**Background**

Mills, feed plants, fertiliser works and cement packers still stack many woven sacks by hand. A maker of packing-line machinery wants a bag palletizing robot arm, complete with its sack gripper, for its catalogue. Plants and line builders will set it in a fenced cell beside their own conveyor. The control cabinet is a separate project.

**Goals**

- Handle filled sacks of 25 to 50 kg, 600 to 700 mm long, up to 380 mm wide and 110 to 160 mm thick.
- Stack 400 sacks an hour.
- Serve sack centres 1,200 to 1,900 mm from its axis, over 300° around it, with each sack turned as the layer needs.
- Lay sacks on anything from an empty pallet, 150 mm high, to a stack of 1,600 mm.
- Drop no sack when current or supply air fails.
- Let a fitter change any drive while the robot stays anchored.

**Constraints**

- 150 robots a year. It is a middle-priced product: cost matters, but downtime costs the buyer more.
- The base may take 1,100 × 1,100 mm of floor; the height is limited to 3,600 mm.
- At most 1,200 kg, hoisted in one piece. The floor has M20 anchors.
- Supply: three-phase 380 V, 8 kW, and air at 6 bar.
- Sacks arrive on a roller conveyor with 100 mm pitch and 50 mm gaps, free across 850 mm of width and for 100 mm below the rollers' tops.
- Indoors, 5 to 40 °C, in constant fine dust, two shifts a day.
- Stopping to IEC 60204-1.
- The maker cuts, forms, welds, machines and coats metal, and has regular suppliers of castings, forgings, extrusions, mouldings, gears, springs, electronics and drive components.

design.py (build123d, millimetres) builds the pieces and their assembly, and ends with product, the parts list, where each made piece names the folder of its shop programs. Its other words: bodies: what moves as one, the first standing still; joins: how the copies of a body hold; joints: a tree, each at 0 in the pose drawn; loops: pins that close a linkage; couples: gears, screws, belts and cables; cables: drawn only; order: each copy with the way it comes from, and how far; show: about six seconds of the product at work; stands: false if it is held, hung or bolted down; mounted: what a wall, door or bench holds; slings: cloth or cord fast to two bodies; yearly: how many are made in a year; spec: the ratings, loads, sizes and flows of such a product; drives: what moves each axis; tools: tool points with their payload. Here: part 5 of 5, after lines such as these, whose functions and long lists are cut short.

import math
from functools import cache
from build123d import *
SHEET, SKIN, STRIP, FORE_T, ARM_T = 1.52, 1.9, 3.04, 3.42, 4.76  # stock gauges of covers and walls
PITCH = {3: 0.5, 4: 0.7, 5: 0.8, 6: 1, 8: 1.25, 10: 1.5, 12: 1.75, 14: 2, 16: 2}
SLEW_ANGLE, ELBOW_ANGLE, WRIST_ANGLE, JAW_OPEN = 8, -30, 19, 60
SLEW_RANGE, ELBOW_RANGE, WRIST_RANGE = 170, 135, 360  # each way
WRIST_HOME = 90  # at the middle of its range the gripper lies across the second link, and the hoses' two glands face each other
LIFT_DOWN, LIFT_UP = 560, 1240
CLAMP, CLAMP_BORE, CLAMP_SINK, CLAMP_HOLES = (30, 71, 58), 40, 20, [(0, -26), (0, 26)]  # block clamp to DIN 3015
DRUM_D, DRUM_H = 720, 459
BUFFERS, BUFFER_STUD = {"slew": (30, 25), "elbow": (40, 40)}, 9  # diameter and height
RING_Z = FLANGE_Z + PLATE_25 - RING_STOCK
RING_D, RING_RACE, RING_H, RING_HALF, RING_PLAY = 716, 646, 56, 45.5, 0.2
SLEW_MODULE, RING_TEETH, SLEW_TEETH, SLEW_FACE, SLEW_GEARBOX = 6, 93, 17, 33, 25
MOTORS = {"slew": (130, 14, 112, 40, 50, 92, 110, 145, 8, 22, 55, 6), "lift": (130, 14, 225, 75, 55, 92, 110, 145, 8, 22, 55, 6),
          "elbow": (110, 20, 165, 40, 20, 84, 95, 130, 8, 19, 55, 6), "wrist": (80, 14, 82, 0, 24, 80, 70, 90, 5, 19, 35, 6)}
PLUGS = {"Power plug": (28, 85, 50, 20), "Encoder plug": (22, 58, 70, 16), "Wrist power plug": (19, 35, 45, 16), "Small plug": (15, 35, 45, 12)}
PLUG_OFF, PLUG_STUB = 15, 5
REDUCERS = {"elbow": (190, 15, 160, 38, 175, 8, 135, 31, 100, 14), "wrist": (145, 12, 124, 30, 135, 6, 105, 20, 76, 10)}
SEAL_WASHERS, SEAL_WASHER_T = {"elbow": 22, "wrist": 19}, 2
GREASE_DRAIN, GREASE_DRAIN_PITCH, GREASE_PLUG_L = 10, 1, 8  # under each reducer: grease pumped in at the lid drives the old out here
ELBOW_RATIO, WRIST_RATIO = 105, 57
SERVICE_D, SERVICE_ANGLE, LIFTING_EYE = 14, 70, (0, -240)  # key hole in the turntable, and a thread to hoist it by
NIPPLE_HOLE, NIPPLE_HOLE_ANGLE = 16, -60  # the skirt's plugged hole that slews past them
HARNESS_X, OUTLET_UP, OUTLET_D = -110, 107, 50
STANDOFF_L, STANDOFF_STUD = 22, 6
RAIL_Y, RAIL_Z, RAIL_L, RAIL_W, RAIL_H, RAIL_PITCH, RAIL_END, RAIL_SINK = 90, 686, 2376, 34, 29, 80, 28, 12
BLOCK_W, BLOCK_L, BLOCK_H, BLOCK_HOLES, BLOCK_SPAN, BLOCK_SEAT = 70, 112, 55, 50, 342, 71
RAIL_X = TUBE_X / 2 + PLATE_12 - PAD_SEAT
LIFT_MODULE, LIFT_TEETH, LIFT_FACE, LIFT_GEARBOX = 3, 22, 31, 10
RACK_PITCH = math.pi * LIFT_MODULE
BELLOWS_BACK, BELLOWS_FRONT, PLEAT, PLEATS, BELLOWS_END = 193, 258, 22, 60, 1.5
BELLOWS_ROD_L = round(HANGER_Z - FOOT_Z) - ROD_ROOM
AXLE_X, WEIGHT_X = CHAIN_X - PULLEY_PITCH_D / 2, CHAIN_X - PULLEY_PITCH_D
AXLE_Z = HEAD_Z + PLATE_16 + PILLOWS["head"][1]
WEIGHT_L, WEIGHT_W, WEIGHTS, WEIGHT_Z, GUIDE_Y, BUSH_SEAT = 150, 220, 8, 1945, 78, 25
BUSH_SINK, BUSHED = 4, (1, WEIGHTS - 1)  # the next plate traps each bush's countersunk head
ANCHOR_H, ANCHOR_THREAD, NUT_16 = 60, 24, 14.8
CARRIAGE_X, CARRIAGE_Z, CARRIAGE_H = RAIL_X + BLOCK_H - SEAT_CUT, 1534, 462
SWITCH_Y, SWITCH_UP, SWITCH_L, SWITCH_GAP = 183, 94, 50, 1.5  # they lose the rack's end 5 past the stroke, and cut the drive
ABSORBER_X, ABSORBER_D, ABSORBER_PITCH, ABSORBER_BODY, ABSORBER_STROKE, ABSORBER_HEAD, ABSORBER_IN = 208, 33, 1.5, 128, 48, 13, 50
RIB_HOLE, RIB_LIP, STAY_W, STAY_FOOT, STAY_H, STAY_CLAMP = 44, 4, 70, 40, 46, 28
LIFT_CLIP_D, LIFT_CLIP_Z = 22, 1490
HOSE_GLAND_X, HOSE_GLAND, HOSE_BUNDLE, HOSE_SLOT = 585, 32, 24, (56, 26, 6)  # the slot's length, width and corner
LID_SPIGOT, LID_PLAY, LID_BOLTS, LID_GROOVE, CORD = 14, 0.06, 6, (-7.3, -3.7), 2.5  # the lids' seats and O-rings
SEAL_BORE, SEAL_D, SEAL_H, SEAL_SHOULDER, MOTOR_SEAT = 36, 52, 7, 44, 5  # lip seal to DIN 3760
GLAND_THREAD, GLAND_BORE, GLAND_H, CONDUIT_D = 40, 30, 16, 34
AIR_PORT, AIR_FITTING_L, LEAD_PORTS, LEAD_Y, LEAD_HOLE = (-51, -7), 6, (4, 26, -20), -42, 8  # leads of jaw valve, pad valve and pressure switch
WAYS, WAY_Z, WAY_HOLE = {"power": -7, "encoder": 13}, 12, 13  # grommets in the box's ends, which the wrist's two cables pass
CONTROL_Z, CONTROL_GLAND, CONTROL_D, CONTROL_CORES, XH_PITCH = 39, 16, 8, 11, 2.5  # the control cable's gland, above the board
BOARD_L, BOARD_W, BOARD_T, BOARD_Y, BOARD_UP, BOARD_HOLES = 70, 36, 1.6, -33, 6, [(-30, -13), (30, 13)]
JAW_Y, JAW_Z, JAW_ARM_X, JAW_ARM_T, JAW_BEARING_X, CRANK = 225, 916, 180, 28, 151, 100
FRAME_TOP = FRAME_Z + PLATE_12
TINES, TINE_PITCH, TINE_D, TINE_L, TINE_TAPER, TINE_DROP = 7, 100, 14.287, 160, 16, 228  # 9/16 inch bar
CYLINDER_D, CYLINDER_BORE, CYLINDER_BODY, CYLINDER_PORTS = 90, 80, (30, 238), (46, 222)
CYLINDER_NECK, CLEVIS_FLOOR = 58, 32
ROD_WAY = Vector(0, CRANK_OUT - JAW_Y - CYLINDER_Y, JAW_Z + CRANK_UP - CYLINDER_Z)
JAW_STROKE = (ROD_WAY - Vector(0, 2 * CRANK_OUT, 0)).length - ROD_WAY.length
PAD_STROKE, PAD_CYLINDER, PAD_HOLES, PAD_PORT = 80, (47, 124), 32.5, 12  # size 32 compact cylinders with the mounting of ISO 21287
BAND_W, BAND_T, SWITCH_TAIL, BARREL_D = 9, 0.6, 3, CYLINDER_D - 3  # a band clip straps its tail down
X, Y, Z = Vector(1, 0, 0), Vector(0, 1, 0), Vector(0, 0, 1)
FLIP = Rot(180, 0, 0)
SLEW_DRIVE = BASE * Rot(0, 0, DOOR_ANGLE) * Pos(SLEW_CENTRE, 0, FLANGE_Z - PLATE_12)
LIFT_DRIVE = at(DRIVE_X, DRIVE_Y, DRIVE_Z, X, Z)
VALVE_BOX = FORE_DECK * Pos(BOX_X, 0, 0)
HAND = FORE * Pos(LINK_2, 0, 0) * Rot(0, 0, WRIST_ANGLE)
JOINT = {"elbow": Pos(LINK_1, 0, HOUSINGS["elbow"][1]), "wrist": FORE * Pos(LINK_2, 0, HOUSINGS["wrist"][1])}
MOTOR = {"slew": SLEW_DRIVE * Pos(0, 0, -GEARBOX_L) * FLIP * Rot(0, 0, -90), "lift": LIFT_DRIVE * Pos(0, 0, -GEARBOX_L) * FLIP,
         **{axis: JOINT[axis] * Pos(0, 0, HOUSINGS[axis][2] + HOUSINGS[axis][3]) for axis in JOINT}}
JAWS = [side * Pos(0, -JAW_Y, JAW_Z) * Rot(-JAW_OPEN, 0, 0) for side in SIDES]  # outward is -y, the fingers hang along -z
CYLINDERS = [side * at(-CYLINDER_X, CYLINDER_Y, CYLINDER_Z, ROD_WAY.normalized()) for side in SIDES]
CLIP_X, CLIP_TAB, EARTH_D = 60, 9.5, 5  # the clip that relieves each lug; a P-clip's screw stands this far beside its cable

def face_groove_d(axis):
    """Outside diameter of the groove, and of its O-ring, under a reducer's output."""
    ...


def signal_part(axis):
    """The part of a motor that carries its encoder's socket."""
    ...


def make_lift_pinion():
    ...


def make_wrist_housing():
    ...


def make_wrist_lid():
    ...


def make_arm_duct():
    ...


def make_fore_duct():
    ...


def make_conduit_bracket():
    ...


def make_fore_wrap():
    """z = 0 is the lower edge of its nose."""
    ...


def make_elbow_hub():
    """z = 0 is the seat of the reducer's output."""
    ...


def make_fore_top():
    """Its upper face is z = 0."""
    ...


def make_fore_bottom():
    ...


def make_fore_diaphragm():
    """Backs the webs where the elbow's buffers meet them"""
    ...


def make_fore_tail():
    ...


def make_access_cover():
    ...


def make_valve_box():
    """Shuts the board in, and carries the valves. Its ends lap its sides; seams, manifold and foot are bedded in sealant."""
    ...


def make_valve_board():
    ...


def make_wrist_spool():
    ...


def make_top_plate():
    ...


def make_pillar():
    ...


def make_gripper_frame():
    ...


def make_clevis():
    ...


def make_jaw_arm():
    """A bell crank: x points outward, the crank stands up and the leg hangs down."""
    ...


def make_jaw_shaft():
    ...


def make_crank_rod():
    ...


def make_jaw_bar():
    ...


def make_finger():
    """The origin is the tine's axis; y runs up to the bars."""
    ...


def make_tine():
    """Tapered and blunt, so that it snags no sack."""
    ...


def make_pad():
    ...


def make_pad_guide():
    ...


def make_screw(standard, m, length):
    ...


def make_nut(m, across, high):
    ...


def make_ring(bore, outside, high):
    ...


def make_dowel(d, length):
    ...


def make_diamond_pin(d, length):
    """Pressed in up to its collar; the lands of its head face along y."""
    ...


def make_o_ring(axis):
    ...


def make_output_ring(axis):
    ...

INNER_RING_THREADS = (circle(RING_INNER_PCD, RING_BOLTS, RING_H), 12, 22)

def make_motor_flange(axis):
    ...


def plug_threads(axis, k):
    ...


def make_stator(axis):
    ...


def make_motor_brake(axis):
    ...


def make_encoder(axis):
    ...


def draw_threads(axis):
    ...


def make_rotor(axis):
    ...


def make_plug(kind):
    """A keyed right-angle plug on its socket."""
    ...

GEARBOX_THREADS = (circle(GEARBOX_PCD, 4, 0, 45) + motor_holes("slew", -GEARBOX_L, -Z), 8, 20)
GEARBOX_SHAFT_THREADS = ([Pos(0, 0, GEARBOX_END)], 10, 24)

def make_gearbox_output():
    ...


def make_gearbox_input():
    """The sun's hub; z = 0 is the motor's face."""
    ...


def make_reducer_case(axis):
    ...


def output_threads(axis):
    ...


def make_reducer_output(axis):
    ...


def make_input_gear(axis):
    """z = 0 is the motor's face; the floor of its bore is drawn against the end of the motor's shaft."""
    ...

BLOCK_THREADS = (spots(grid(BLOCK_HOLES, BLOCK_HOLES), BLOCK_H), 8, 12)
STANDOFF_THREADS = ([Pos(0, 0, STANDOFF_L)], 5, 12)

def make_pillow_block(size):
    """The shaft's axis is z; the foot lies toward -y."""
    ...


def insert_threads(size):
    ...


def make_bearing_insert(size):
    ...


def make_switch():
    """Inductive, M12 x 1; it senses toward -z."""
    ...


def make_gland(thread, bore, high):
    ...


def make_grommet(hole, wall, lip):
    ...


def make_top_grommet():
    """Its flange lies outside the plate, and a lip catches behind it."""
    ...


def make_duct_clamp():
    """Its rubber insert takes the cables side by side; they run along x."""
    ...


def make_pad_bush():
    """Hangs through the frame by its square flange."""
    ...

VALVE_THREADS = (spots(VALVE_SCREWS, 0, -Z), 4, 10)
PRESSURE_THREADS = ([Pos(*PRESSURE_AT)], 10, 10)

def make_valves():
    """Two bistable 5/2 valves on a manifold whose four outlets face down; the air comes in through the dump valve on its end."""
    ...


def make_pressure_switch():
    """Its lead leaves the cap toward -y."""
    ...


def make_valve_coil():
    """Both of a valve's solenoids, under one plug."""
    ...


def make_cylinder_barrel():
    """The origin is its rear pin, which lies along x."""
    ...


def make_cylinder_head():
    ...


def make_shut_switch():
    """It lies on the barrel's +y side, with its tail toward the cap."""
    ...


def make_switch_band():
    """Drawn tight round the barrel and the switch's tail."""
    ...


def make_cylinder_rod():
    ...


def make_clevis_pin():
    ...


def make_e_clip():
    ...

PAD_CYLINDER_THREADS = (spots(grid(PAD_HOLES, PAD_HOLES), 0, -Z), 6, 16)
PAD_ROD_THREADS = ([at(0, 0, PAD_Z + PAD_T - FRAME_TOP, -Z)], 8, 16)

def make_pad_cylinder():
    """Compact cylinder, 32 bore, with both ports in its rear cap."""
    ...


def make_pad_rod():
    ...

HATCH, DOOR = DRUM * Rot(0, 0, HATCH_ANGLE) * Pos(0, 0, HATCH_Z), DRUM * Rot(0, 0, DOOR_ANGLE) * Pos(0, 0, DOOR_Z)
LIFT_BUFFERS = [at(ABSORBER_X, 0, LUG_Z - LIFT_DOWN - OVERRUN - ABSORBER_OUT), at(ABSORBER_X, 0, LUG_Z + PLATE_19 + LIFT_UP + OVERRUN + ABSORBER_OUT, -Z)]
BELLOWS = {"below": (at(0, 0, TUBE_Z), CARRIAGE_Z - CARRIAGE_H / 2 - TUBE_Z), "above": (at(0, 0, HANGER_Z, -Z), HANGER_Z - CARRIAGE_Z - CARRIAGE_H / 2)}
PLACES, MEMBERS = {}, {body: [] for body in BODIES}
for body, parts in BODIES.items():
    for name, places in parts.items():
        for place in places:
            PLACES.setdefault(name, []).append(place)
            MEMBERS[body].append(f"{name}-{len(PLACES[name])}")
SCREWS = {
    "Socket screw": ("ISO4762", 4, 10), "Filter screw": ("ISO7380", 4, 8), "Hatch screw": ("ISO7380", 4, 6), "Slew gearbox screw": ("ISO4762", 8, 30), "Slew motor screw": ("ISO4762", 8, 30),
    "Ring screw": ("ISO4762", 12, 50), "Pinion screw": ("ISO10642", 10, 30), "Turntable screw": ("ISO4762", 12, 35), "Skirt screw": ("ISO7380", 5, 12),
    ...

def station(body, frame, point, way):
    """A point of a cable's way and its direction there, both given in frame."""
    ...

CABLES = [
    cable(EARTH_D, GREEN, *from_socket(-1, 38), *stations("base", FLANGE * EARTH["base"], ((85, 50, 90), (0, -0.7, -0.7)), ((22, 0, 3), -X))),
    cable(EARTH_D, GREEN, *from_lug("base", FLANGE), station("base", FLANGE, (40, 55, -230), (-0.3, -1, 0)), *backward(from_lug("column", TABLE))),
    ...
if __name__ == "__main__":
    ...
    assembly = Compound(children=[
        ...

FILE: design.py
        PLACES["Elbow brake"][0] * make_motor_brake("elbow"),  # Elbow brake-1
        PLACES["Elbow encoder"][0] * make_encoder("elbow"),  # Elbow encoder-1
        PLACES["Elbow power plug"][0] * make_plug("Power plug"),  # Elbow power plug-1
        PLACES["Elbow encoder plug"][0] * make_plug("Encoder plug"),  # Elbow encoder plug-1
        *[place * make_screw(*SCREWS["Elbow motor screw"]) for place in PLACES["Elbow motor screw"]],  # Elbow motor screw
        PLACES["Arm duct"][0] * make_arm_duct(),  # Arm duct-1
        PLACES["Duct clamp"][0] * make_duct_clamp(),  # Duct clamp-1
        *[place * make_screw(*SCREWS["Duct clamp screw"]) for place in PLACES["Duct clamp screw"]],  # Duct clamp screw
        *[place * make_screw(*SCREWS["Duct screw"]) for place in PLACES["Duct screw"]],  # Duct screw
        *[place * make_conduit_bracket() for place in PLACES["Conduit bracket"]],  # Conduit bracket
        *[place * make_screw(*SCREWS["Bracket screw"]) for place in PLACES["Bracket screw"]],  # Bracket screw
        *[place * make_gland(GLAND_THREAD, GLAND_BORE, GLAND_H) for place in PLACES["Conduit gland"]],  # Conduit gland
        *[place * make_nut(GLAND_THREAD, 46, 6) for place in PLACES["Gland nut"]],  # Gland nut
        PLACES["Lift gearbox output"][0] * make_gearbox_output(),  # Lift gearbox output-1
        PLACES["Lift pinion"][0] * make_lift_pinion(),  # Lift pinion-1
        PLACES["Lift rotor"][0] * make_rotor("lift"),  # Lift rotor-1
        PLACES["Lift gearbox input"][0] * make_gearbox_input(),  # Lift gearbox input-1
        PLACES["Elbow rotor"][0] * make_rotor("elbow"),  # Elbow rotor-1
        PLACES["Elbow input gear"][0] * make_input_gear("elbow"),  # Elbow input gear-1
        *[place * make_screw(*SCREWS["Draw screw"]) for place in PLACES["Draw screw"]],  # Draw screw
        PLACES["Elbow reducer output"][0] * make_reducer_output("elbow"),  # Elbow reducer output-1
        PLACES["Elbow hub"][0] * make_elbow_hub(),  # Elbow hub-1
        PLACES["Hub O-ring"][0] * make_output_ring("elbow"),  # Hub O-ring-1
        *[place * make_ring(14.2, SEAL_WASHERS["elbow"], SEAL_WASHER_T) for place in PLACES["Hub washer"]],  # Hub washer
        *[place * make_screw("ISO4026", GREASE_DRAIN, GREASE_PLUG_L) for place in PLACES["Drain plug"]],  # Drain plug
        *[place * make_screw(*SCREWS["Hub screw"]) for place in PLACES["Hub screw"]],  # Hub screw
        PLACES["Fore wrap"][0] * make_fore_wrap(),  # Fore wrap-1
        PLACES["Fore top"][0] * make_fore_top(),  # Fore top-1
        PLACES["Fore bottom"][0] * make_fore_bottom(),  # Fore bottom-1
        PLACES["Fore tail"][0] * make_fore_tail(),  # Fore tail-1
        PLACES["Fore diaphragm"][0] * make_fore_diaphragm(),  # Fore diaphragm-1
        PLACES["Access cover"][0] * make_access_cover(),  # Access cover-1
        *[place * make_screw(*SCREWS["Access screw"]) for place in PLACES["Access screw"]],  # Access screw
        PLACES["Wrist housing"][0] * make_wrist_housing(),  # Wrist housing-1
        PLACES["Wrist reducer case"][0] * make_reducer_case("wrist"),  # Wrist reducer case-1
        *[place * make_screw(*SCREWS["Wrist case screw"]) for place in PLACES["Wrist case screw"]],  # Wrist case screw
        PLACES["Wrist lid"][0] * make_wrist_lid(),  # Wrist lid-1
        *[place * make_o_ring("wrist") for place in PLACES["Wrist O-ring"]],  # Wrist O-ring
        *[place * make_screw(*SCREWS["Wrist lid screw"]) for place in PLACES["Wrist lid screw"]],  # Wrist lid screw
        PLACES["Wrist motor flange"][0] * make_motor_flange("wrist"),  # Wrist motor flange-1
        PLACES["Wrist stator"][0] * make_stator("wrist"),  # Wrist stator-1
        PLACES["Wrist encoder"][0] * make_encoder("wrist"),  # Wrist encoder-1
        PLACES["Wrist power plug"][0] * make_plug("Wrist power plug"),  # Wrist power plug-1
        PLACES["Small plug"][0] * make_plug("Small plug"),  # Small plug-1
        *[place * make_screw(*SCREWS["Wrist motor screw"]) for place in PLACES["Wrist motor screw"]],  # Wrist motor screw
        PLACES["Fore duct"][0] * make_fore_duct(),  # Fore duct-1
        *[place * make_gland(HOSE_GLAND, HOSE_BUNDLE, GLAND_H) for place in PLACES["Hose gland"]],  # Hose gland
        PLACES["Top grommet"][0] * make_top_grommet(),  # Top grommet-1
        *[place * make_grommet(WAY_HOLE, SHEET, 3) for place in PLACES["Box grommet"]],  # Box grommet
        *[place * make_grommet(LEAD_HOLE, SHEET, 2.5) for place in PLACES["Lead grommet"]],  # Lead grommet
        PLACES["Control gland"][0] * make_gland(CONTROL_GLAND, CONTROL_D, GLAND_H),  # Control gland-1
        PLACES["Control gland nut"][0] * make_nut(CONTROL_GLAND, 20, 5),  # Control gland nut-1
        PLACES["Valve board"][0] * make_valve_board(),  # Valve board-1
        *[place * make_ring(3.2, 6, BOARD_UP) for place in PLACES["Board spacer"]],  # Board spacer
        *[place * make_screw(*SCREWS["Board screw"]) for place in PLACES["Board screw"]],  # Board screw
        PLACES["Valve box"][0] * make_valve_box(),  # Valve box-1
        *[place * make_screw(*SCREWS["Box screw"]) for place in PLACES["Box screw"]],  # Box screw
        PLACES["Valves"][0] * make_valves(),  # Valves-1
        PLACES["Pressure switch"][0] * make_pressure_switch(),  # Pressure switch-1
        *[place * make_valve_coil() for place in PLACES["Valve coil"]],  # Valve coil
        *[place * make_screw(*SCREWS["Valve screw"]) for place in PLACES["Valve screw"]],  # Valve screw
        PLACES["Wrist rotor"][0] * make_rotor("wrist"),  # Wrist rotor-1
        PLACES["Wrist input gear"][0] * make_input_gear("wrist"),  # Wrist input gear-1
        PLACES["Wrist reducer output"][0] * make_reducer_output("wrist"),  # Wrist reducer output-1
        PLACES["Wrist spool"][0] * make_wrist_spool(),  # Wrist spool-1
        PLACES["Spool O-ring"][0] * make_output_ring("wrist"),  # Spool O-ring-1
        *[place * make_ring(10.2, SEAL_WASHERS["wrist"], SEAL_WASHER_T) for place in PLACES["Spool washer"]],  # Spool washer
        *[place * make_screw(*SCREWS["Spool screw"]) for place in PLACES["Spool screw"]],  # Spool screw
        PLACES["Top plate"][0] * make_top_plate(),  # Top plate-1
        *[place * make_screw(*SCREWS["Tool screw"]) for place in PLACES["Tool screw"]],  # Tool screw
        PLACES["Tool dowel"][0] * make_dowel(8, 24),  # Tool dowel-1
        PLACES["Tool diamond pin"][0] * make_diamond_pin(8, 24),  # Tool diamond pin-1
        *[place * make_pillar() for place in PLACES["Pillar"]],  # Pillar
        *[place * make_screw(*SCREWS["Pillar top screw"]) for place in PLACES["Pillar top screw"]],  # Pillar top screw
        PLACES["Gripper frame"][0] * make_gripper_frame(),  # Gripper frame-1
        *[place * make_screw(*SCREWS["Frame screw"]) for place in PLACES["Frame screw"]],  # Frame screw
        *[place * make_screw(*SCREWS["Clevis screw"]) for place in PLACES["Clevis screw"]],  # Clevis screw
        *[place * make_clevis() for place in PLACES["Clevis"]],  # Clevis
        *[place * make_clevis_pin() for place in PLACES["Clevis pin"]],  # Clevis pin
        *[place * make_e_clip() for place in PLACES["E-clip"]],  # E-clip
        *[place * make_pillow_block("jaw") for place in PLACES["Jaw pillow block"]],  # Jaw pillow block

        *[place * make_ring(8.4, 16, 1.6) for place in PLACES["Jaw pillow washer"]],  # Jaw pillow washer
        *[place * make_screw(*SCREWS["Jaw pillow screw"]) for place in PLACES["Jaw pillow screw"]],  # Jaw pillow screw
        *[place * make_pad_cylinder() for place in PLACES["Pad cylinder"]],  # Pad cylinder
        *[place * make_screw(*SCREWS["Pad cylinder screw"]) for place in PLACES["Pad cylinder screw"]],  # Pad cylinder screw
        *[place * make_switch() for place in PLACES["Jaw switch"]],  # Jaw switch
        *[place * make_pad_rod() for place in PLACES["Pad rod"]],  # Pad rod
        *[place * make_pad_bush() for place in PLACES["Pad bush"]],  # Pad bush
        *[place * make_screw(*SCREWS["Bush screw"]) for place in PLACES["Bush screw"]],  # Bush screw
        *[place * make_pad_guide() for place in PLACES["Pad guide"]],  # Pad guide
        PLACES["Pad"][0] * make_pad(),  # Pad-1
        *[place * make_screw(*SCREWS["Pad screw"]) for place in PLACES["Pad screw"]],  # Pad screw
        *[place * make_bearing_insert("jaw") for place in PLACES["Jaw insert"]],  # Jaw insert
        *[place * make_screw(*SCREWS["Jaw insert screw"]) for place in PLACES["Jaw insert screw"]],  # Jaw insert screw
        *[place * make_jaw_shaft() for place in PLACES["Jaw shaft"]],  # Jaw shaft
        *[place * make_crank_rod() for place in PLACES["Crank rod"]],  # Crank rod
        *[place * make_jaw_arm() for place in PLACES["Jaw arm"]],  # Jaw arm
        *[place * make_ring(10.5, 30, 2.5) for place in PLACES["Shaft washer"]],  # Shaft washer
        *[place * make_screw(*SCREWS["Shaft screw"]) for place in PLACES["Shaft screw"]],  # Shaft screw
        *[place * make_jaw_bar() for place in PLACES["Jaw bar"]],  # Jaw bar
        *[place * make_screw(*SCREWS["Bar screw"]) for place in PLACES["Bar screw"]],  # Bar screw
        *[place * make_finger() for place in PLACES["Finger"]],  # Finger
        *[place * make_screw(*SCREWS["Finger screw"]) for place in PLACES["Finger screw"]],  # Finger screw
        *[place * make_tine() for place in PLACES["Tine"]],  # Tine
        *[place * make_screw(*SCREWS["Tine screw"]) for place in PLACES["Tine screw"]],  # Tine screw
        *[place * make_cylinder_barrel() for place in PLACES["Cylinder barrel"]],  # Cylinder barrel
        *[place * make_cylinder_head() for place in PLACES["Cylinder head"]],  # Cylinder head
        *[place * make_shut_switch() for place in PLACES["Shut switch"]],  # Shut switch
        *[place * make_switch_band() for place in PLACES["Switch band"]],  # Switch band
        *[place * make_cylinder_rod() for place in PLACES["Cylinder rod"]],  # Cylinder rod
    ])

# ================================================================ The product
YELLOW, WHITE, BLACK, RED, CREAM = "#f7b80e paint", "#eceeea paint", "#1b1c1f paint", "#d9384a paint", "#e4e2d6 paint"
S235, S355, DC01, ALUMINIUM, SHAFTING = "mild steel S235", "structural steel S355", "steel DC01", "aluminium 6061-T6", "hardened shaft steel"
MADE = {
    (S235, BLACK): ["Floor plate", "Drum", "Base flange", "Base gusset", "Drum shelf", "Shelf rib", "Inlet box", "Inlet cap", "Stop rib", "Slew stop", "Slew mount",
                    "Filter lug", "Weight plate", "Chain post", "Post foot", "Drive plate"],
    (S235, WHITE): ["Turntable", "Slew striker", "Column foot", "Column tube", "Back hatch", "Rack pad", "Lift stop", "Column collar", "Head plate", "Bellows hanger", "Conduit bracket"],
    (S235, YELLOW): ["Carriage plate", "Chain lug", "Drive rib", "Clamp stay", "Root flange", "Arm wrap", "Arm bottom", "Arm top", "Root diaphragm", "Middle diaphragm", "Lower gusset",
                     "Side gusset", "Upper gusset", "Stop plate", "Elbow stop", "Elbow hub", "Fore wrap", "Fore top", "Fore bottom", "Fore tail", "Fore diaphragm"],
    (S355, YELLOW): ["Elbow housing", "Wrist housing"],
    (DC01, BLACK): ["Hatch", "Service door", "Pinion guard"], (DC01, WHITE): ["Skirt", "Near cover", "Far cover", "Arm duct"], (DC01, CREAM): ["Fore duct", "Valve box"], (DC01, YELLOW): ["Access cover"],
    ("alloy steel 42CrMo4", "steel"): ["Slew pinion", "Lift pinion"],
    ("steel C45", "blackened steel"): ["End washer", "Pulley", "Tine"],
    (SHAFTING, "steel"): ["Guide rod", "Pulley axle", "Jaw shaft", "Crank rod", "Pad guide", "Bellows rod"],
    (ALUMINIUM, YELLOW): ["Elbow lid", "Wrist lid", "Wrist spool"], (ALUMINIUM, RED): ["Jaw arm"], (ALUMINIUM, "#f1f1ec paint"): ["Jaw bar"],
    (ALUMINIUM, BLACK): ["Top plate", "Finger"], (ALUMINIUM, "aluminium"): ["Pillar", "Gripper frame", "Clevis"],
    ("aluminium 5052-H32", "aluminium"): ["Pad"], ("acetal (POM)", "white plastic"): ["Weight bush"], ("FR4", "green plastic"): ["Valve board"],
}


def inside(places, m, depth, pitch=None):
    return [{"male": False, "d": m, "pitch": pitch or PITCH[m], "from": list(place.position), "to": list((place * Pos(0, 0, -depth)).position)} for place in places]


def outside(d, pitch, start, end):
    return [{"male": True, "d": d, "pitch": pitch, "from": [0, 0, start], "to": [0, 0, end]}]


def bought(name, material, finish, grams, threads=None):
    return {"bought": name, "material": material, "finish": finish, "grams": grams, **({"threads": threads} if threads else {})}


def bought_motor(axis, name, finish, flange, stator, brake, encoder, rotor):
    """A motor's parts, with their grams."""
    own, (power, signal) = axis.capitalize(), [inside(*plug_threads(axis, k), 1) for k in range(2)]
    socket = {signal_part(axis): signal}
    return {f"{own} motor flange": bought(name, "aluminium", BLACK, flange), f"{own} stator": bought(name, "steel", finish, stator, power),
            **({f"{own} brake": bought(name, "steel", BLACK, brake, socket.get("brake"))} if brake else {}),
            f"{own} encoder": bought(name, "aluminium", "aluminium" if axis == "elbow" else BLACK, encoder, socket.get("encoder")),
            f"{own} rotor": bought(name, "steel", "steel", rotor, inside(*draw_threads(axis)) if axis in REDUCERS else None)}


def bought_plug(kind, name, grams):
    return bought(name, "zinc", "black plastic", grams, outside(PLUGS[kind][3], 1, 0, -PLUG_STUB))


def bought_gearbox(axis, ratio):
    own, name = axis.capitalize(), f"planetary gearbox, size 115, {ratio}:1"
    return {f"{own} gearbox": bought(name, "steel", "dark grey paint", 5600, inside(*GEARBOX_THREADS)), f"{own} gearbox input": bought(name, "steel", "steel", 600),
            f"{own} gearbox output": bought(name, "steel", "steel", 2800, inside(*GEARBOX_SHAFT_THREADS))}


def bought_reducer(axis, name, case, output, gear):
    own = axis.capitalize()
    return {f"{own} reducer case": bought(name, "steel", YELLOW, case), f"{own} input gear": bought(name, "steel", "steel", gear),
            f"{own} reducer output": bought(name, "steel", "steel", output, inside(*output_threads(axis))),
            f"{own} O-ring": {"bought": f"ORING {REDUCERS[axis][2] - 1.6 * CORD:g}x{CORD}", "material": "rubber NBR"}}


def bought_seals(axis, name, grams):
    return {f"{name} O-ring": {"bought": f"ORING {face_groove_d(axis) - 2 * CORD:g}x{CORD}", "material": "rubber NBR"},
            f"{name} washer": bought(f"sealing washer {REDUCERS[axis][9]} x {SEAL_WASHERS[axis]} x {SEAL_WASHER_T}, steel with an NBR lip", "steel", "zinc steel", grams)}


def bought_pillow(size, name, material, housing, insert):
    own = size.capitalize()
    return {f"{own} pillow block": bought(name, material, BLACK, housing), f"{own} insert": bought(name, "steel", "steel", insert, inside(*insert_threads(size)))}


SERVO = "AC servo motor {} 380 V 3000 rpm with {}absolute encoder and thermal protector"
SLEWING_RING = "slewing ring bearing 716 x 546 x 56 with lip seals, 93 inner teeth, module 6"
JAW_CYLINDER, PAD_CYLINDER_NAME = "air cylinder 80 x 100 with magnetic piston, throttle fittings and rod eye ISO 6982, 25", f"compact air cylinder 32 x {PAD_STROKE}"
VALVES = "manifold with a check valve, a lockable dump valve and two bistable 5/2 solenoid valves 24 V 3 W"
BOUGHT = {
    **bought_motor("slew", SERVO.format("2 kW", "12 N m brake, "), "dark grey paint", 700, 4800, 1500, 500, 2400),
    **bought_motor("lift", SERVO.format("3 kW", "16 N m brake, "), BLACK, 700, 7800, 2200, 500, 3400),
    **bought_motor("elbow", SERVO.format("1.5 kW", "8 N m brake, "), "#6f7078 paint", 600, 3800, 1200, 300, 1500),
    **bought_motor("wrist", SERVO.format("750 W", ""), "aluminium", 250, 1600, 0, 200, 650),
    **{f"{axis} power plug": bought_plug("Power plug", "M23 power plug, angled, 6 pins, 30 A", 180) for axis in ("Slew", "Lift", "Elbow")},
    **{f"{axis} encoder plug": bought_plug("Encoder plug", "M17 signal plug, angled", 90) for axis in ("Slew", "Lift", "Elbow")},
    "Wrist power plug": bought_plug("Wrist power plug", "M17 power plug, angled, 3 pins and earth, 630 V 20 A", 60),
    "Small plug": bought_plug("Small plug", "M12 signal plug, angled, A-coded, 8 pins, screened", 30),
    **bought_gearbox("slew", SLEW_GEARBOX), **bought_gearbox("lift", LIFT_GEARBOX),
    **bought_reducer("elbow", f"cycloidal reducer 40E, {ELBOW_RATIO}:1, with output bearings", 3300, 5400, 600),
    **bought_reducer("wrist", f"cycloidal reducer 20E, {WRIST_RATIO}:1, with output bearings", 1700, 2600, 400),
    "Outer ring": bought(SLEWING_RING, "steel", "blackened steel", 24000), "Inner ring": bought(SLEWING_RING, "steel", "blackened steel", 26000, inside(*INNER_RING_THREADS)),
    "Rail": bought(f"profile rail 35 x {RAIL_L}", "steel", "steel", 15000), "Guide block": bought("linear guide block 35 with wipers", "steel", "steel", 1450, inside(*BLOCK_THREADS)),
    "Rack": bought("rack module 3, 29 x 29 x 1998, hardened", "steel", "blackened steel", 11400),
    **bought_pillow("head", "pillow block bearing UCP206-20", "cast iron", 950, 300), **bought_pillow("jaw", "pillow block bearing KP004-12", "zinc", 150, 80),
    **{f"Bellows {end}": bought(f"pleated way cover 300 x 65, {PLEATS} stiffened pleats with eyes for two rods, {end} the carriage", "fabric", "black fabric", 1400) for end in BELLOWS},
    **{f"{end} chain end": bought(f"cable chain bracket, {end.lower()} end", "PA6", "black plastic", 50) for end in ("Fixed", "Moving")},
    "Standoff": bought(f"hex standoff M5 x {STANDOFF_L}", "steel", "zinc steel", 7, inside(*STANDOFF_THREADS) + outside(5, PITCH[5], 0, -STANDOFF_STUD)),
    "Chain anchor": bought("leaf chain anchor M16", "steel", "zinc steel", 110, inside([FLIP], 16, ANCHOR_THREAD)),
    **{f"{axis.capitalize()} buffer": bought(f"polyurethane buffer {d} x {high}, M8, 90 Shore A", "TPU", finish, grams, outside(8, PITCH[8], 0, -BUFFER_STUD))
       for (axis, (d, high)), finish, grams in zip(BUFFERS.items(), ("black rubber", "#e6dcae plastic"), (30, 75))},
    "Lift buffer": bought(f"safety shock absorber M33 x 1.5, stroke {ABSORBER_STROKE}, 620 J", "steel", "blackened steel", 630,
                          outside(ABSORBER_D, ABSORBER_PITCH, -ABSORBER_IN, ABSORBER_BODY - ABSORBER_IN)),
    "Buffer nut": bought("slotted lock nut M33 x 1.5", "steel", "blackened steel", 19, inside([FLIP], ABSORBER_D, 6.4, ABSORBER_PITCH)),
    "Lifting eye": bought("lifting eye DIN 580 M16, 700 kg", "steel", "zinc steel", 280, outside(16, PITCH[16], 0, -27)),
    "Harness clamp": bought(f"block clamp DIN 3015 with rubber insert, {CLAMP_BORE}", "PP", "black plastic", 70),
    "Duct clamp": bought("strain relief block with rubber insert, for six cables of 7 to 10", "PA6", "black plastic", 28),
    "Control gland": bought("cable gland M16", "PA6", "black plastic", 6, outside(CONTROL_GLAND, 1.5, 0, -11)),
    "Control gland nut": bought("lock nut M16 x 1.5", "PA6", "black plastic", 1, inside([FLIP], CONTROL_GLAND, 5, 1.5)),
    "Hose gland": bought("cable gland M32 with an eight-hole insert", "PA6", "black plastic", 25, outside(HOSE_GLAND, 1.5, 0, -11)),
    "Pad bush": bought("linear ball bush 5/8 inch, double length, square flange, sealed", "steel", "steel", 240),
    **{f"{name} diamond pin": bought(f"diamond locating pin {size} with collar, hardened, shank ground to m6", "steel", "steel", grams) for name, size, grams in (("Foot", "12 x 30", 20), ("Root", "12 x 30", 20), ("Tool", "8 x 24", 7))},
    **{f"{axis} switch": bought("inductive sensor M12, 4 mm range, 24 V 10 mA", "brass", "chrome", 25, outside(12, 1, 0, SWITCH_L - 6)) for axis in ("Lift", "Jaw")},
    "Shut switch": bought("magnetic cylinder sensor, PNP, 24 V 10 mA", "PA6", "black plastic", 8),
    "Switch band": {**bought(f"worm-drive band clip 70 to 90, {BAND_W} wide", "stainless steel", "steel", 15), "flexible": True},
    "Pressure switch": bought("pressure switch M10 x 1, 1 to 10 bar, set to close above 4.5 bar, 24 V 10 mA", "PA6", "black plastic", 70, outside(10, 1, 0, -8)),
    "Switch nut": bought("lock nut M12 x 1", "brass", "chrome", 4, inside([FLIP], 12, 4, 1)),
    "Power socket": bought("industrial socket, size 16 B, modular, 380 V, 3 x 40 A and 18 x 16 A", "aluminium", "dark grey paint", 260),
    "Signal socket": bought("industrial socket, size 16 B, 40 pins, 24 V 10 A", "aluminium", "dark grey paint", 240),
    "Air filter": bought("air filter and regulator G1/4 with gauge, shut-off and two 10 mm push-in fittings", "aluminium", "dark grey paint", 420),
    "Lubricator": bought("single-point lubricator 120 cm3, M10 x 1", "PA6", "black plastic", 230, outside(10, 1, 0, -10)),
    "Lip seal": bought(f"radial shaft seal DIN 3760 A {SEAL_BORE} x {SEAL_D} x {SEAL_H}", "rubber NBR", "black rubber", 14),
    "Air inlet": bought("bulkhead push-in fitting 10 mm", "brass", "chrome", 45, outside(20, 1.5, 0, -11)),
    "Air inlet nut": bought("lock nut M20 x 1.5", "brass", "chrome", 8, inside([FLIP], 20, 5, 1.5)),
    "Conduit gland": bought("conduit gland M40", "PA6", "black plastic", 30, outside(GLAND_THREAD, 1.5, 0, -11)),
    "Gland nut": bought("lock nut M40 x 1.5", "PA6", "black plastic", 8, inside([FLIP], GLAND_THREAD, 6, 1.5)),
    "Grommet": bought(f"grommet {OUTLET_D}", "rubber", "black rubber", 15), "Lead grommet": bought(f"grommet {LEAD_HOLE}", "rubber", "black rubber", 0.4),
    "Top grommet": bought("oval grommet {} x {}".format(*HOSE_SLOT), "rubber", "black rubber", 6), "Box grommet": bought(f"membrane grommet {WAY_HOLE}", "rubber", "black rubber", 1),
    "Rib grommet": bought(f"grommet {RIB_HOLE} for 16 mm plate", "rubber", "black rubber", 10), "Lead clip": bought(f"P-clip {LIFT_CLIP_D}", "steel", "zinc steel", 8),
    "Skirt plug": bought(f"ribbed hole plug {NIPPLE_HOLE}", "LDPE", "grey plastic", 1),
    "Hole plug": bought(f"ribbed hole plug {SERVICE_D}", "LDPE", "white plastic", 1), "Earth lug": bought("ring terminal M6", "copper", "zinc steel", 3),
    "Earth washer": bought("toothed lock washer DIN 6798 A 6.4", "steel", "zinc steel", 0.4), "Cable clip": bought(f"P-clip {EARTH_D}", "steel", "zinc steel", 3),
    "Filler plug": bought("sealing plug DIN 906 M12 x 1.5", "steel", "zinc steel", 6, outside(12, 1.5, 0, -10)),
    "Drain plug": bought("sealing plug DIN 906 M10 x 1", "steel", "zinc steel", 4, outside(GREASE_DRAIN, GREASE_DRAIN_PITCH, 0, -GREASE_PLUG_L)),
    **bought_seals("elbow", "Hub", 4), **bought_seals("wrist", "Spool", 3),
    "Valves": bought(VALVES, "aluminium", "aluminium", 640, inside(*VALVE_THREADS) + inside(*PRESSURE_THREADS, 1)), "Valve coil": bought(VALVES, "PA6", "black plastic", 110),
    "Cylinder barrel": bought(JAW_CYLINDER, "aluminium", "aluminium", 1300, outside(CYLINDER_NECK, 1.5, CYLINDER_BODY[1] - 32, CYLINDER_BODY[1])),
    "Cylinder head": bought(JAW_CYLINDER, "aluminium", BLACK, 350, inside([Pos(0, 0, CYLINDER_BODY[1])], CYLINDER_NECK, 32, 1.5)),
    "Cylinder rod": bought(JAW_CYLINDER, "steel", "chrome", 1350),
    "Pad cylinder": bought(PAD_CYLINDER_NAME, "aluminium", "#34383a paint", 410, inside(*PAD_CYLINDER_THREADS)),
    "Pad rod": bought(PAD_CYLINDER_NAME, "steel", "chrome", 175, inside(*PAD_ROD_THREADS)),
    "Clevis pin": bought("clevis pin 16 x 62 with groove", "steel", "zinc steel", 110), "E-clip": {"bought": "DIN6799 12"},
    "Head pillow washer": {"bought": "ISO7089 M12"}, "Mount washer": {"bought": "ISO7089 M12"}, "Jaw pillow washer": {"bought": "ISO7089 M8"}, "Drive plate washer": {"bought": "ISO7089 M8"},
    "Chain tab nut": {"bought": "ISO4032 M5"}, "Anchor nut": {"bought": "ISO4032 M16"}, "Root washer": {"bought": "ISO7089 M16"}, "Shaft washer": bought("large washer ISO 7093, 10.5 x 30 x 2.5", "steel", "blackened steel", 12),
    "Foot dowel": {"bought": "ISO2338 12x30"}, "Root dowel": {"bought": "ISO2338 12x30"}, "Tool dowel": {"bought": "ISO2338 8x24"},
    "Board spacer": bought("spacer 3.2 x 6 x 6", "PA6", "white plastic", 0.2),
    **{name: {"bought": f"{standard} M{m}x{length}"} for name, (standard, m, length) in SCREWS.items()},
}


def every(name, body=None):
    names = [f"{name}-{k + 1}" for k in range(len(PLACES[name]))]
    return [copy for copy in names if body is None or copy in MEMBERS[body]]


def place_of(copy):
    name, _, number = copy.rpartition("-")
    return PLACES[name][int(number) - 1]


def direction(frame, way=Z, length=1):
    return [round(v * length, 6) for v in station(None, frame, (0, 0, 0), way)[2]]


def put(name, way=Z, travel=60, body=None):
    """Steps that bring each copy in along its own way; copies that come the same way share a step."""
    steps = {}
    for copy in every(name, body) if name in PLACES else [name]:
        steps.setdefault(tuple(direction(place_of(copy), way)), []).append(copy)
    return [{"put": copies, "from": list(way), "travel": travel} for way, copies in steps.items()]


def unit(copies, way, travel):
    """The parts of one bought unit, along the first one's way."""
    return [{"put": copies, "from": direction(place_of(copies[0]), way), "travel": travel}]


def first(copy):
    return [{"put": [copy]}]


def group(name, steps, way, travel):
    return [{"group": name, "steps": steps}, {"put": [f"@{name}"], "from": list(way), "travel": travel}]


def joined(name, other, how="weld"):
    return [[copy, other, how] for copy in every(name)]


def motor_parts(axis):
    own = axis.capitalize()
    return [f"{own} {part}-1" for part in ("motor flange", "stator", "encoder", "rotor", "brake") if f"{own} {part}" in PLACES]


def fasten_motor(axis):
    own = axis.capitalize()
    return put(f"{own} motor screw") + put(f"{own} power plug") + put("Small plug" if axis == "wrist" else f"{own} encoder plug")


EARTH_PARTS = ("Earth lug", "Earth washer", "Earth screw", "Cable clip", "Clip screw")


def through_door(name):
    """Into the drum through its doorway, and up under the base flange."""
    doorstep, drop = (DOOR * Pos(DRUM_D / 2 + 100, 0, 0)).position, Vector(0, 0, -40)
    return [{"put": [copy], "path": [list(drop), [round(v) for v in doorstep - place_of(copy).position - drop]]} for copy in every(name, "base")]


def fit_slew_drive():
    """Through the door, with the base standing on the floor: first the gearbox with its mount and pinion, then the motor under it."""
    gearing = [*gear_motor("slew"), *put("Slew mount", Z, 80), *put("Slew gearbox screw"), *fit_pinion("slew")]
    out, drop = lambda length: direction(SLEW_DRIVE, X, length), MOTORS["slew"][10] + 2
    return [{"group": "slew gearing", "steps": gearing}, {"put": ["@slew gearing"], "path": [[0, 0, -150], out(300)]}, *put("Mount washer"), *put("Mount screw"),
            {"put": motor_parts("slew"), "path": [[0, 0, -drop], out(78), [0, 0, 45], out(200)]}, *fasten_motor("slew")]


def gear_motor(axis):
    own = axis.capitalize()
    return [{"put": [f"{own} gearbox-1", f"{own} gearbox output-1", f"{own} gearbox input-1"]}]


def fit_pinion(axis):
    return put(f"{axis.capitalize()} pinion", Z, 80) + put("End washer", body=f"{axis} pinion") + put("Pinion screw", body=f"{axis} pinion")


def fit_joint(axis, body):
    """The reducer's input gear is sold loose with it, and is screwed to the motor's shaft before the motor goes in."""
    own = axis.capitalize()
    reducer = [{"put": [f"{own} reducer case-1", f"{own} reducer output-1"]}, *put(f"{own} O-ring-2", Z, 50)]
    drive = [{"put": motor_parts(axis)}, *put(f"{own} input gear", -Z, 70), *put("Draw screw", Z, 110, f"{axis} rotor")]
    return [*group(f"{axis} reducer", reducer, -Z, 160), *put(f"{own} case screw"),
            *group(f"{axis} lid", first(f"{own} lid-1") + put(f"{own} O-ring-1", -Z, 20) + put("Lip seal", Z, 30, body), Z, 60), *put(f"{own} lid screw"),
            *group(f"{axis} motor", drive, Z, 160), *fasten_motor(axis), *put("Filler plug", body=body)]


def fit_cable_run(link, body):
    return [*put(f"{link.capitalize()} duct"), *put("Duct screw", body=body), *put("Conduit bracket", body=body), *put("Bracket screw", Z, 110, body),
            *put("Conduit gland", body=body), *[{"put": [nut], "path": [direction(place_of(nut), Z, 20), direction(place_of(nut), X, 70)]} for nut in every("Gland nut", body)]]


def fit_chain_ends(rod, body):
    return put(rod, Z, 600 if body == "counterweight" else 90) + put("Anchor nut", body=body) + put("Chain anchor", body=body)


def bushes_of(k):
    return every("Weight bush")[2 * BUSHED.index(k):][:2] if k in BUSHED else []


def stack_weight(k):
    """The bushes of plate k, and the next plate."""
    return [step for copy in (*bushes_of(k), f"Weight plate-{k + 1}") for step in put(copy)]


def fit_jaw(k):
    body = ("near jaw", "far jaw")[k]
    bars, arms = every("Jaw bar", body), every("Jaw arm", body)
    comb = [{"put": bars}, *put("Finger", body=body), *put("Finger screw", body=body), *put("Tine", body=body), *put("Tine screw", body=body)]
    return [*unit([f"Cylinder {part}-{k + 1}" for part in ("barrel", "head", "rod")], Y, 120), *put(f"Clevis pin-{k + 1}", Z, 150), *put(f"E-clip-{k + 1}", -X),
            *put(f"Shut switch-{k + 1}", Y, 30), {"put": [f"Switch band-{k + 1}"], "in_place": "wound"},
            *put("Jaw shaft", Z, 420, body), *put("Crank rod", Z, 420, body), *put("Jaw insert screw", body=body), *put(arms[0]), *put(arms[1], -Z), *put("Shaft washer", body=body), *put("Shaft screw", body=body),
            *group(f"{body} comb", comb, direction(JAWS[k], Vector(0, 0.3, -1)), 300), *put("Bar screw", body=body)]


ORDER = [
    *first("Floor plate-1"), *put("Drum"), *put("Base gusset", X), *put("Base flange"), *put("Drum shelf", X), *put("Shelf rib", X), *put("Inlet box"), *put("Inlet cap", X),
    *put("Filter lug", X), *put("Stop rib", X, 120), *put("Harness clamp", body="base"), *put("Clamp screw", body="base"),
    *put("Air inlet"), *put("Air inlet nut", Z, 120), *put("Power socket"), *put("Signal socket"), *put("Socket screw"), *put("Air filter"), *put("Filter screw"),
    *unit(["Outer ring-1", "Inner ring-1"], Z, 100), *put("Ring screw"), *[step for name in EARTH_PARTS for step in through_door(name)],
    *group("turntable", first("Turntable-1") + [step for name in EARTH_PARTS for step in put(name, body="column")], Z, 120), *put("Turntable screw"), *put("Hole plug"),
    *put("Skirt", Z, 120), *put("Skirt screw"), *put("Skirt plug"),
    *fit_slew_drive(), *put("Service door", X), *put("Door screw"), *put("Hatch", X), *put("Hatch screw"),
    *put("Slew striker"), *put("Striker screw"), *put("Slew stop", Z, 260), *put("Stop screw"), *put("Slew buffer", Z, 20), *put("Foot dowel"), *put("Foot diamond pin"),
    *group("column", [*first("Column foot-1"), *put("Column tube"), *put("Rack pad"), *put("Lift stop", X), *put("Column collar"),
                      *put("Rail", Z, 100), *put("Rail screw"), *put("Rack"), *put("Rack screw"),
                      *[step for k, place in enumerate(LIFT_BUFFERS, 1) for step in group(f"absorber {k}", first(f"Lift buffer-{k}") + put(f"Buffer nut-{k}", Z, 150), direction(place), 60)],
                      *[{"put": every("Guide block")[k:k + 2], "from": [0, 0, 1], "travel": RAIL_Z + RAIL_L + BLOCK_L - PLACES["Guide block"][k].position.Z} for k in (0, 2)]], Z, 100),
    *put("Foot bolt"), *put("Grommet"), *put("Standoff"), *put("Near cover", -Z), *put("Far cover", -Z), *put("Cover screw"), *put("Guide rod", Z, 2550),
    *group("back hatch", [*first("Back hatch-1"), *put("Harness clamp", body="column"), *put("Clamp screw", body="column")], -X, 100), *put("Back hatch screw"),
    *group("counterweight", [*first("Weight plate-1"), *[step for k in range(1, WEIGHTS) for step in stack_weight(k)], *fit_chain_ends("Tie rod", "counterweight")], Z, 1300),
    *put("Head plate"), *put("Head screw"), *put("Guide rod screw"), *put("Lifting eye"),
    *group("pulleys", [*first("Pulley axle-1"), *put("Pulley", Z, 130), *put("Pulley screw"), *unit(["Head pillow block-1", "Head insert-1"], Z, 70),
                       *unit(["Head pillow block-2", "Head insert-2"], Z, 70), *put("Head insert screw")], Z, 120), *put("Head pillow washer"), *put("Head pillow screw"),
    *group("carriage", [*first("Carriage plate-1"), *put("Chain lug", -X), *put("Drive rib", -X), *put("Clamp stay", -Z), *fit_chain_ends("Anchor stud", "carriage"), *put("Lift switch"),
                        *put("Switch nut", body="carriage"), *put("Rib grommet", Z, 40), *put("Harness clamp", body="carriage"), *put("Clamp screw", body="carriage")], X, 150), *put("Block screw"),
    *group("lift drive", [*gear_motor("lift"), *put("Drive plate", Z, 80), *put("Lift gearbox screw"), *fit_pinion("lift"), *unit(motor_parts("lift"), Z, 80), *fasten_motor("lift")], Y, 250),
    *put("Drive plate washer"), *put("Drive plate screw"), *put("Lubricator"), *put("Pinion guard", X, 120), *put("Guard screw"), *put("Lead clip"), *put("Clip screw", body="carriage"),
    *group("post", first("Post foot-1") + put("Chain post"), Y, 250), *put("Post screw"),
    *put("Fixed chain end", X), *put("Chain tab screw"), *put("Chain tab nut"), *put("Moving chain end", -Z), *put("Chain flange screw"),
    *put("Bellows below", X, 120), *put("Bellows above", X, 120), *put("Bellows lip screw"), *put("Bellows rod", Z, BELLOWS_ROD_L + 30),
    *put("Bellows hanger", Z, 150), *put("Hanger screw"), *put("Bellows rod screw"), *put("Bellows screw"), *put("Root dowel"), *put("Root diamond pin"),
    *group("first link", [*first("Arm wrap-1"), *put("Elbow housing", -Z, 140), *put("Arm bottom", -Z), *put("Root diaphragm", Y, 300), *put("Middle diaphragm", Y, 300),
                          *put("Stop plate", Z, 120), *put("Elbow stop", -Z, 130), *put("Arm top"), *put("Root flange", -Z), *put("Lower gusset", Y), *put("Side gusset", Y), *put("Upper gusset", Y)], X, 80),
    *put("Root washer"), *put("Root bolt"), *put("Elbow buffer", Z, 20), *fit_joint("elbow", "carriage"), *fit_cable_run("arm", "carriage"), *put("Duct clamp"), *put("Duct clamp screw"),
    *group("second link", [*first("Fore wrap-1"), *put("Wrist housing", -Z, 120), *put("Elbow hub"), *put("Fore tail", -Z), *put("Fore bottom", -Z),
                           *put("Fore diaphragm", Y, 130), *put("Fore top"), *put("Hub O-ring", Z, 20)], -Z, 100),
    *put("Hub washer", Z, 150), *put("Hub screw", Z, 150), *put("Drain plug", Z, 150, "forearm"), *put("Access cover"), *put("Access screw"), *fit_joint("wrist", "forearm"), *fit_cable_run("fore", "forearm"),
    *put("Hose gland", body="forearm"), *put("Top grommet", -Z), *put("Board spacer"), *put("Valve board"), *put("Board screw"),
    *group("valves", [{"put": ["Valves-1", *every("Valve coil")]}, *put("Valve box", -Z), *put("Valve screw", Z, 80), *put("Pressure switch"), *put("Lead grommet"),
                      *put("Box grommet"), *put("Control gland"), *put("Control gland nut", Z, 20)], direction(VALVE_BOX), 80), *put("Box screw"),
    *group("spool", [*first("Wrist spool-1"), *put("Spool O-ring", Z, 20), *put("Drain plug", body="gripper")], -Z, 60),
    *put("Spool washer", Z, 130), *put("Spool screw", Z, 130), *put("Tool dowel"), *put("Tool diamond pin"),
    *group("gripper top", [*first("Top plate-1"), *put("Pillar", -Z), *put("Pillar top screw"), *put("Hose gland", body="gripper")], -Z, 80), *put("Tool screw"),
    *group("gripper", [*first("Gripper frame-1"), *put("Clevis"), *put("Clevis screw"), *put("Jaw switch", -Z), *put("Switch nut", body="gripper"),
                       *[step for k in (1, 2) for step in unit([f"Pad cylinder-{k}", f"Pad rod-{k}"], Z, 90)], *put("Pad cylinder screw"), *put("Pad bush", Z, 90), *put("Bush screw"),
                       *[step for k in (1, 2, 3, 4) for step in unit([f"Jaw pillow block-{k}", f"Jaw insert-{k}"], Y, 60)], *put("Jaw pillow washer"), *put("Jaw pillow screw"),
                       *fit_jaw(0), *fit_jaw(1)], -Z, 200), *put("Frame screw"), *put("Pad guide", -Z, 200), *put("Pad", -Z, 300), *put("Pad screw"),
]


def joint(name, kind, parent, child, frame, way=Z, **more):
    return {"name": name, "type": kind, "on": parent, "moves": child, "at": list(frame.position), "axis": direction(frame, way), **more}


def reduces(rotor, drive, ratio, copies):
    return {"follows": rotor, "drive": drive, "ratio": ratio, "between": copies, "unit": True}


def stroke(shut):
    return {"near rod": shut * JAW_STROKE, "far rod": shut * JAW_STROKE, "pad": shut * PAD_STROKE}


product = {
    "name": "Column palletizer for sacks",
    "yearly": 150,
    "pieces": {**{name: {"folder": name.lower().replace(" ", "_"), "material": material, "finish": finish} for (material, finish), names in MADE.items() for name in names}, **BOUGHT},
    "bodies": MEMBERS,
    "joins": [
        # MIG fillet welds; single-bevel butt welds from the first link's top and bottom to the elbow's housing, and from the second link's top to the hub
        *[join for name in ("Floor plate", "Base flange", "Base gusset", "Drum shelf", "Inlet box", "Inlet cap", "Stop rib") for join in joined(name, "Drum-1")],
        *joined("Inlet cap", "Inlet box-1"), *joined("Filter lug", "Inlet box-1"), *joined("Base gusset", "Floor plate-1"), *joined("Shelf rib", "Drum shelf-1"), *joined("Chain post", "Post foot-1"),
        *[join for name in ("Column foot", "Rack pad", "Lift stop", "Column collar") for join in joined(name, "Column tube-1")],
        *joined("Chain lug", "Carriage plate-1"), *joined("Drive rib", "Carriage plate-1"), *joined("Clamp stay", "Drive rib-1"),
        *[join for name in ("Elbow housing", "Arm bottom", "Arm top", "Root diaphragm", "Middle diaphragm", "Stop plate", "Root flange", "Lower gusset", "Side gusset") for join in joined(name, "Arm wrap-1")],
        *[join for name in ("Arm bottom", "Arm top", "Lower gusset", "Side gusset", "Upper gusset") for join in joined(name, "Root flange-1")],
        *[join for name in ("Elbow stop", "Root diaphragm", "Middle diaphragm") for join in joined(name, "Arm bottom-1")],
        *joined("Elbow stop", "Stop plate-1"), *joined("Stop plate", "Middle diaphragm-1"), *joined("Upper gusset", "Arm top-1"), *joined("Arm bottom", "Elbow housing-1"), *joined("Arm top", "Elbow housing-1"),
        *[join for name in ("Wrist housing", "Elbow hub", "Fore tail", "Fore bottom", "Fore diaphragm", "Fore top") for join in joined(name, "Fore wrap-1")],
        *joined("Fore top", "Elbow hub-1"), *joined("Fore top", "Wrist housing-1"), *joined("Fore bottom", "Wrist housing-1"), *joined("Fore diaphragm", "Fore bottom-1"),
        *[[f"{name} {pin}-1", seat, "press"] for name, seat in (("Foot", "Turntable-1"), ("Root", "Carriage plate-1"), ("Tool", "Wrist spool-1")) for pin in ("dowel", "diamond pin")],
        *[[bush, f"Weight plate-{k}", "press"] for k in BUSHED for bush in bushes_of(k)], *joined("Hole plug", "Turntable-1", "press"), *joined("Skirt plug", "Skirt-1", "press"),
        *[[f"Rib grommet-{k}", f"Drive rib-{k}", "snap"] for k in (1, 2)],
        *[[f"Switch band-{k}", f"{name}-{k}", "clamp"] for name in ("Cylinder barrel", "Shut switch") for k in (1, 2)],
        ["Lip seal-1", "Elbow lid-1", "press"], ["Lip seal-2", "Wrist lid-1", "press"],
        *joined("Grommet", "Column tube-1", "snap"), *joined("Lead grommet", "Valve box-1", "snap"), *joined("Box grommet", "Valve box-1", "snap"), *joined("Top grommet", "Fore top-1", "snap")],
    "joints": [
        joint("slew", "hinge", "base", "column", Pos(0, 0, RING_Z + RING_H / 2), range=[-SLEW_RANGE - SLEW_ANGLE, SLEW_RANGE - SLEW_ANGLE]),
        joint("slew pinion", "hinge", "base", "slew pinion", SLEW_DRIVE), joint("slew rotor", "hinge", "base", "slew rotor", MOTOR["slew"], -Z),
        joint("lift", "slide", "column", "carriage", Pos(RAIL_X, 0, CARRIAGE_Z), range=[-LIFT_DOWN, LIFT_UP]),
        joint("lift pinion", "hinge", "carriage", "lift pinion", LIFT_DRIVE), joint("lift rotor", "hinge", "carriage", "lift rotor", MOTOR["lift"], -Z),
        joint("counterweight", "slide", "column", "counterweight", Pos(WEIGHT_X, 0, WEIGHT_Z), range=[-LIFT_UP, LIFT_DOWN]),
        joint("pulleys", "hinge", "column", "pulleys", Pos(AXLE_X, 0, AXLE_Z), Y),
        joint("elbow", "hinge", "carriage", "forearm", JOINT["elbow"], range=[-ELBOW_RANGE - ELBOW_ANGLE, ELBOW_RANGE - ELBOW_ANGLE]),
        joint("elbow rotor", "hinge", "carriage", "elbow rotor", MOTOR["elbow"]),
        joint("wrist", "hinge", "forearm", "gripper", JOINT["wrist"], range=[WRIST_HOME + way * WRIST_RANGE - WRIST_ANGLE for way in (-1, 1)]),
        joint("wrist rotor", "hinge", "forearm", "wrist rotor", MOTOR["wrist"]),
        joint("pad", "slide", "gripper", "pad", HAND * Pos(0, 0, FRAME_TOP), -Z, range=[0, PAD_STROKE]),
        *[each for k, side in enumerate(("near", "far")) for each in (
            joint(f"{side} jaw", "hinge", "gripper", f"{side} jaw", JAWS[k], X), joint(f"{side} barrel", "hinge", "gripper", f"{side} barrel", CYLINDERS[k], X),
            joint(f"{side} rod", "slide", f"{side} barrel", f"{side} rod", CYLINDERS[k] * Pos(0, 0, CYLINDER_BODY[1]), range=[0, JAW_STROKE]))]],
    "loops": [{"between": [f"{side} rod", f"{side} jaw"], "at": list((CYLINDERS[k] * Pos(0, 0, ROD_WAY.length)).position), "axis": direction(JAWS[k], X)} for k, side in enumerate(("near", "far"))],
    "couples": [
        {"follows": "slew pinion", "drive": "slew", "ratio": RING_TEETH / SLEW_TEETH, "between": ["Slew pinion-1", "Inner ring-1"]},
        reduces("slew rotor", "slew pinion", SLEW_GEARBOX, ["Slew gearbox input-1", "Slew gearbox output-1"]),
        {"follows": "lift pinion", "drive": "lift", "ratio": 360 / (LIFT_TEETH * RACK_PITCH), "between": ["Lift pinion-1", "Rack-1"]},
        reduces("lift rotor", "lift pinion", LIFT_GEARBOX, ["Lift gearbox input-1", "Lift gearbox output-1"]),
        {"follows": "counterweight", "drive": "lift", "ratio": -1, "cable": True},
        reduces("elbow rotor", "elbow", ELBOW_RATIO, ["Elbow input gear-1", "Elbow reducer output-1"]),
        reduces("wrist rotor", "wrist", WRIST_RATIO, ["Wrist input gear-1", "Wrist reducer output-1"])],
    "drives": [
        {"joint": "slew", "by": ["Slew stator-1", "Slew rotor-1"], "rated": 780, "peak": 1600, "speed": 130, "brake": True},
        {"joint": "lift", "by": ["Lift stator-1", "Lift rotor-1"], "rated": 2700, "peak": 8000, "speed": 1000, "brake": True},
        {"joint": "elbow", "by": ["Elbow stator-1", "Elbow rotor-1"], "rated": 400, "peak": 1000, "speed": 160, "brake": True},
        {"joint": "wrist", "by": ["Wrist stator-1", "Wrist rotor-1"], "rated": 105, "peak": 320, "speed": 296, "brake": False},
        *[{"joint": f"{side} rod", "by": [f"Cylinder barrel-{k + 1}", f"Cylinder rod-{k + 1}"], "rated": 2700, "peak": 3000, "speed": 170} for k, side in enumerate(("near", "far"))],
        {"joint": "pad", "by": ["Pad cylinder-1", "Pad rod-1"], "rated": 720, "peak": 960, "speed": 200}],
    "tools": [{"on": "Gripper frame-1", "at": list((HAND * Pos(0, 0, JAW_Z - TINE_DROP)).position), "payload_kg": 50}],  # one sack; the gripper's own weight comes on top
    "slings": [[f"Bellows {end}-1", "column", "carriage"] for end in BELLOWS],  # they fold with the lift and carry nothing
    "cables": CABLES,
    "order": ORDER,

    # Swing to the conveyor, take a sack, swing back while lifting and turning it, and lay it down: 480 sacks an hour.
    # With 50 kg and eased moves it asks, at most and as r.m.s.: slew 1,210 and 490 N m, elbow 420 and 170 N m, lift 3,480 and 1,610 N.
    "show": [{"move": {"slew": 70, "lift": 350, "elbow": 75, "wrist": -90}, "seconds": 1.9}, {"move": {"lift": 150}, "seconds": 0.5}, {"move": stroke(1), "seconds": 0.6},
             {"move": {"slew": 0, "lift": 900, "elbow": 0, "wrist": 0}, "seconds": 2.5}, {"move": {"lift": 0}, "seconds": 1.4}, {"move": stroke(0), "seconds": 0.6}],
    "stands": False,
    "mounted": ["Floor plate-1"],
    "spec": {"grams": 836000, "volts": 380, "watts": 8000, "loads": [{"on": "Gripper frame-1", "newtons": 500, "way": [0, 0, -1]}]},
}
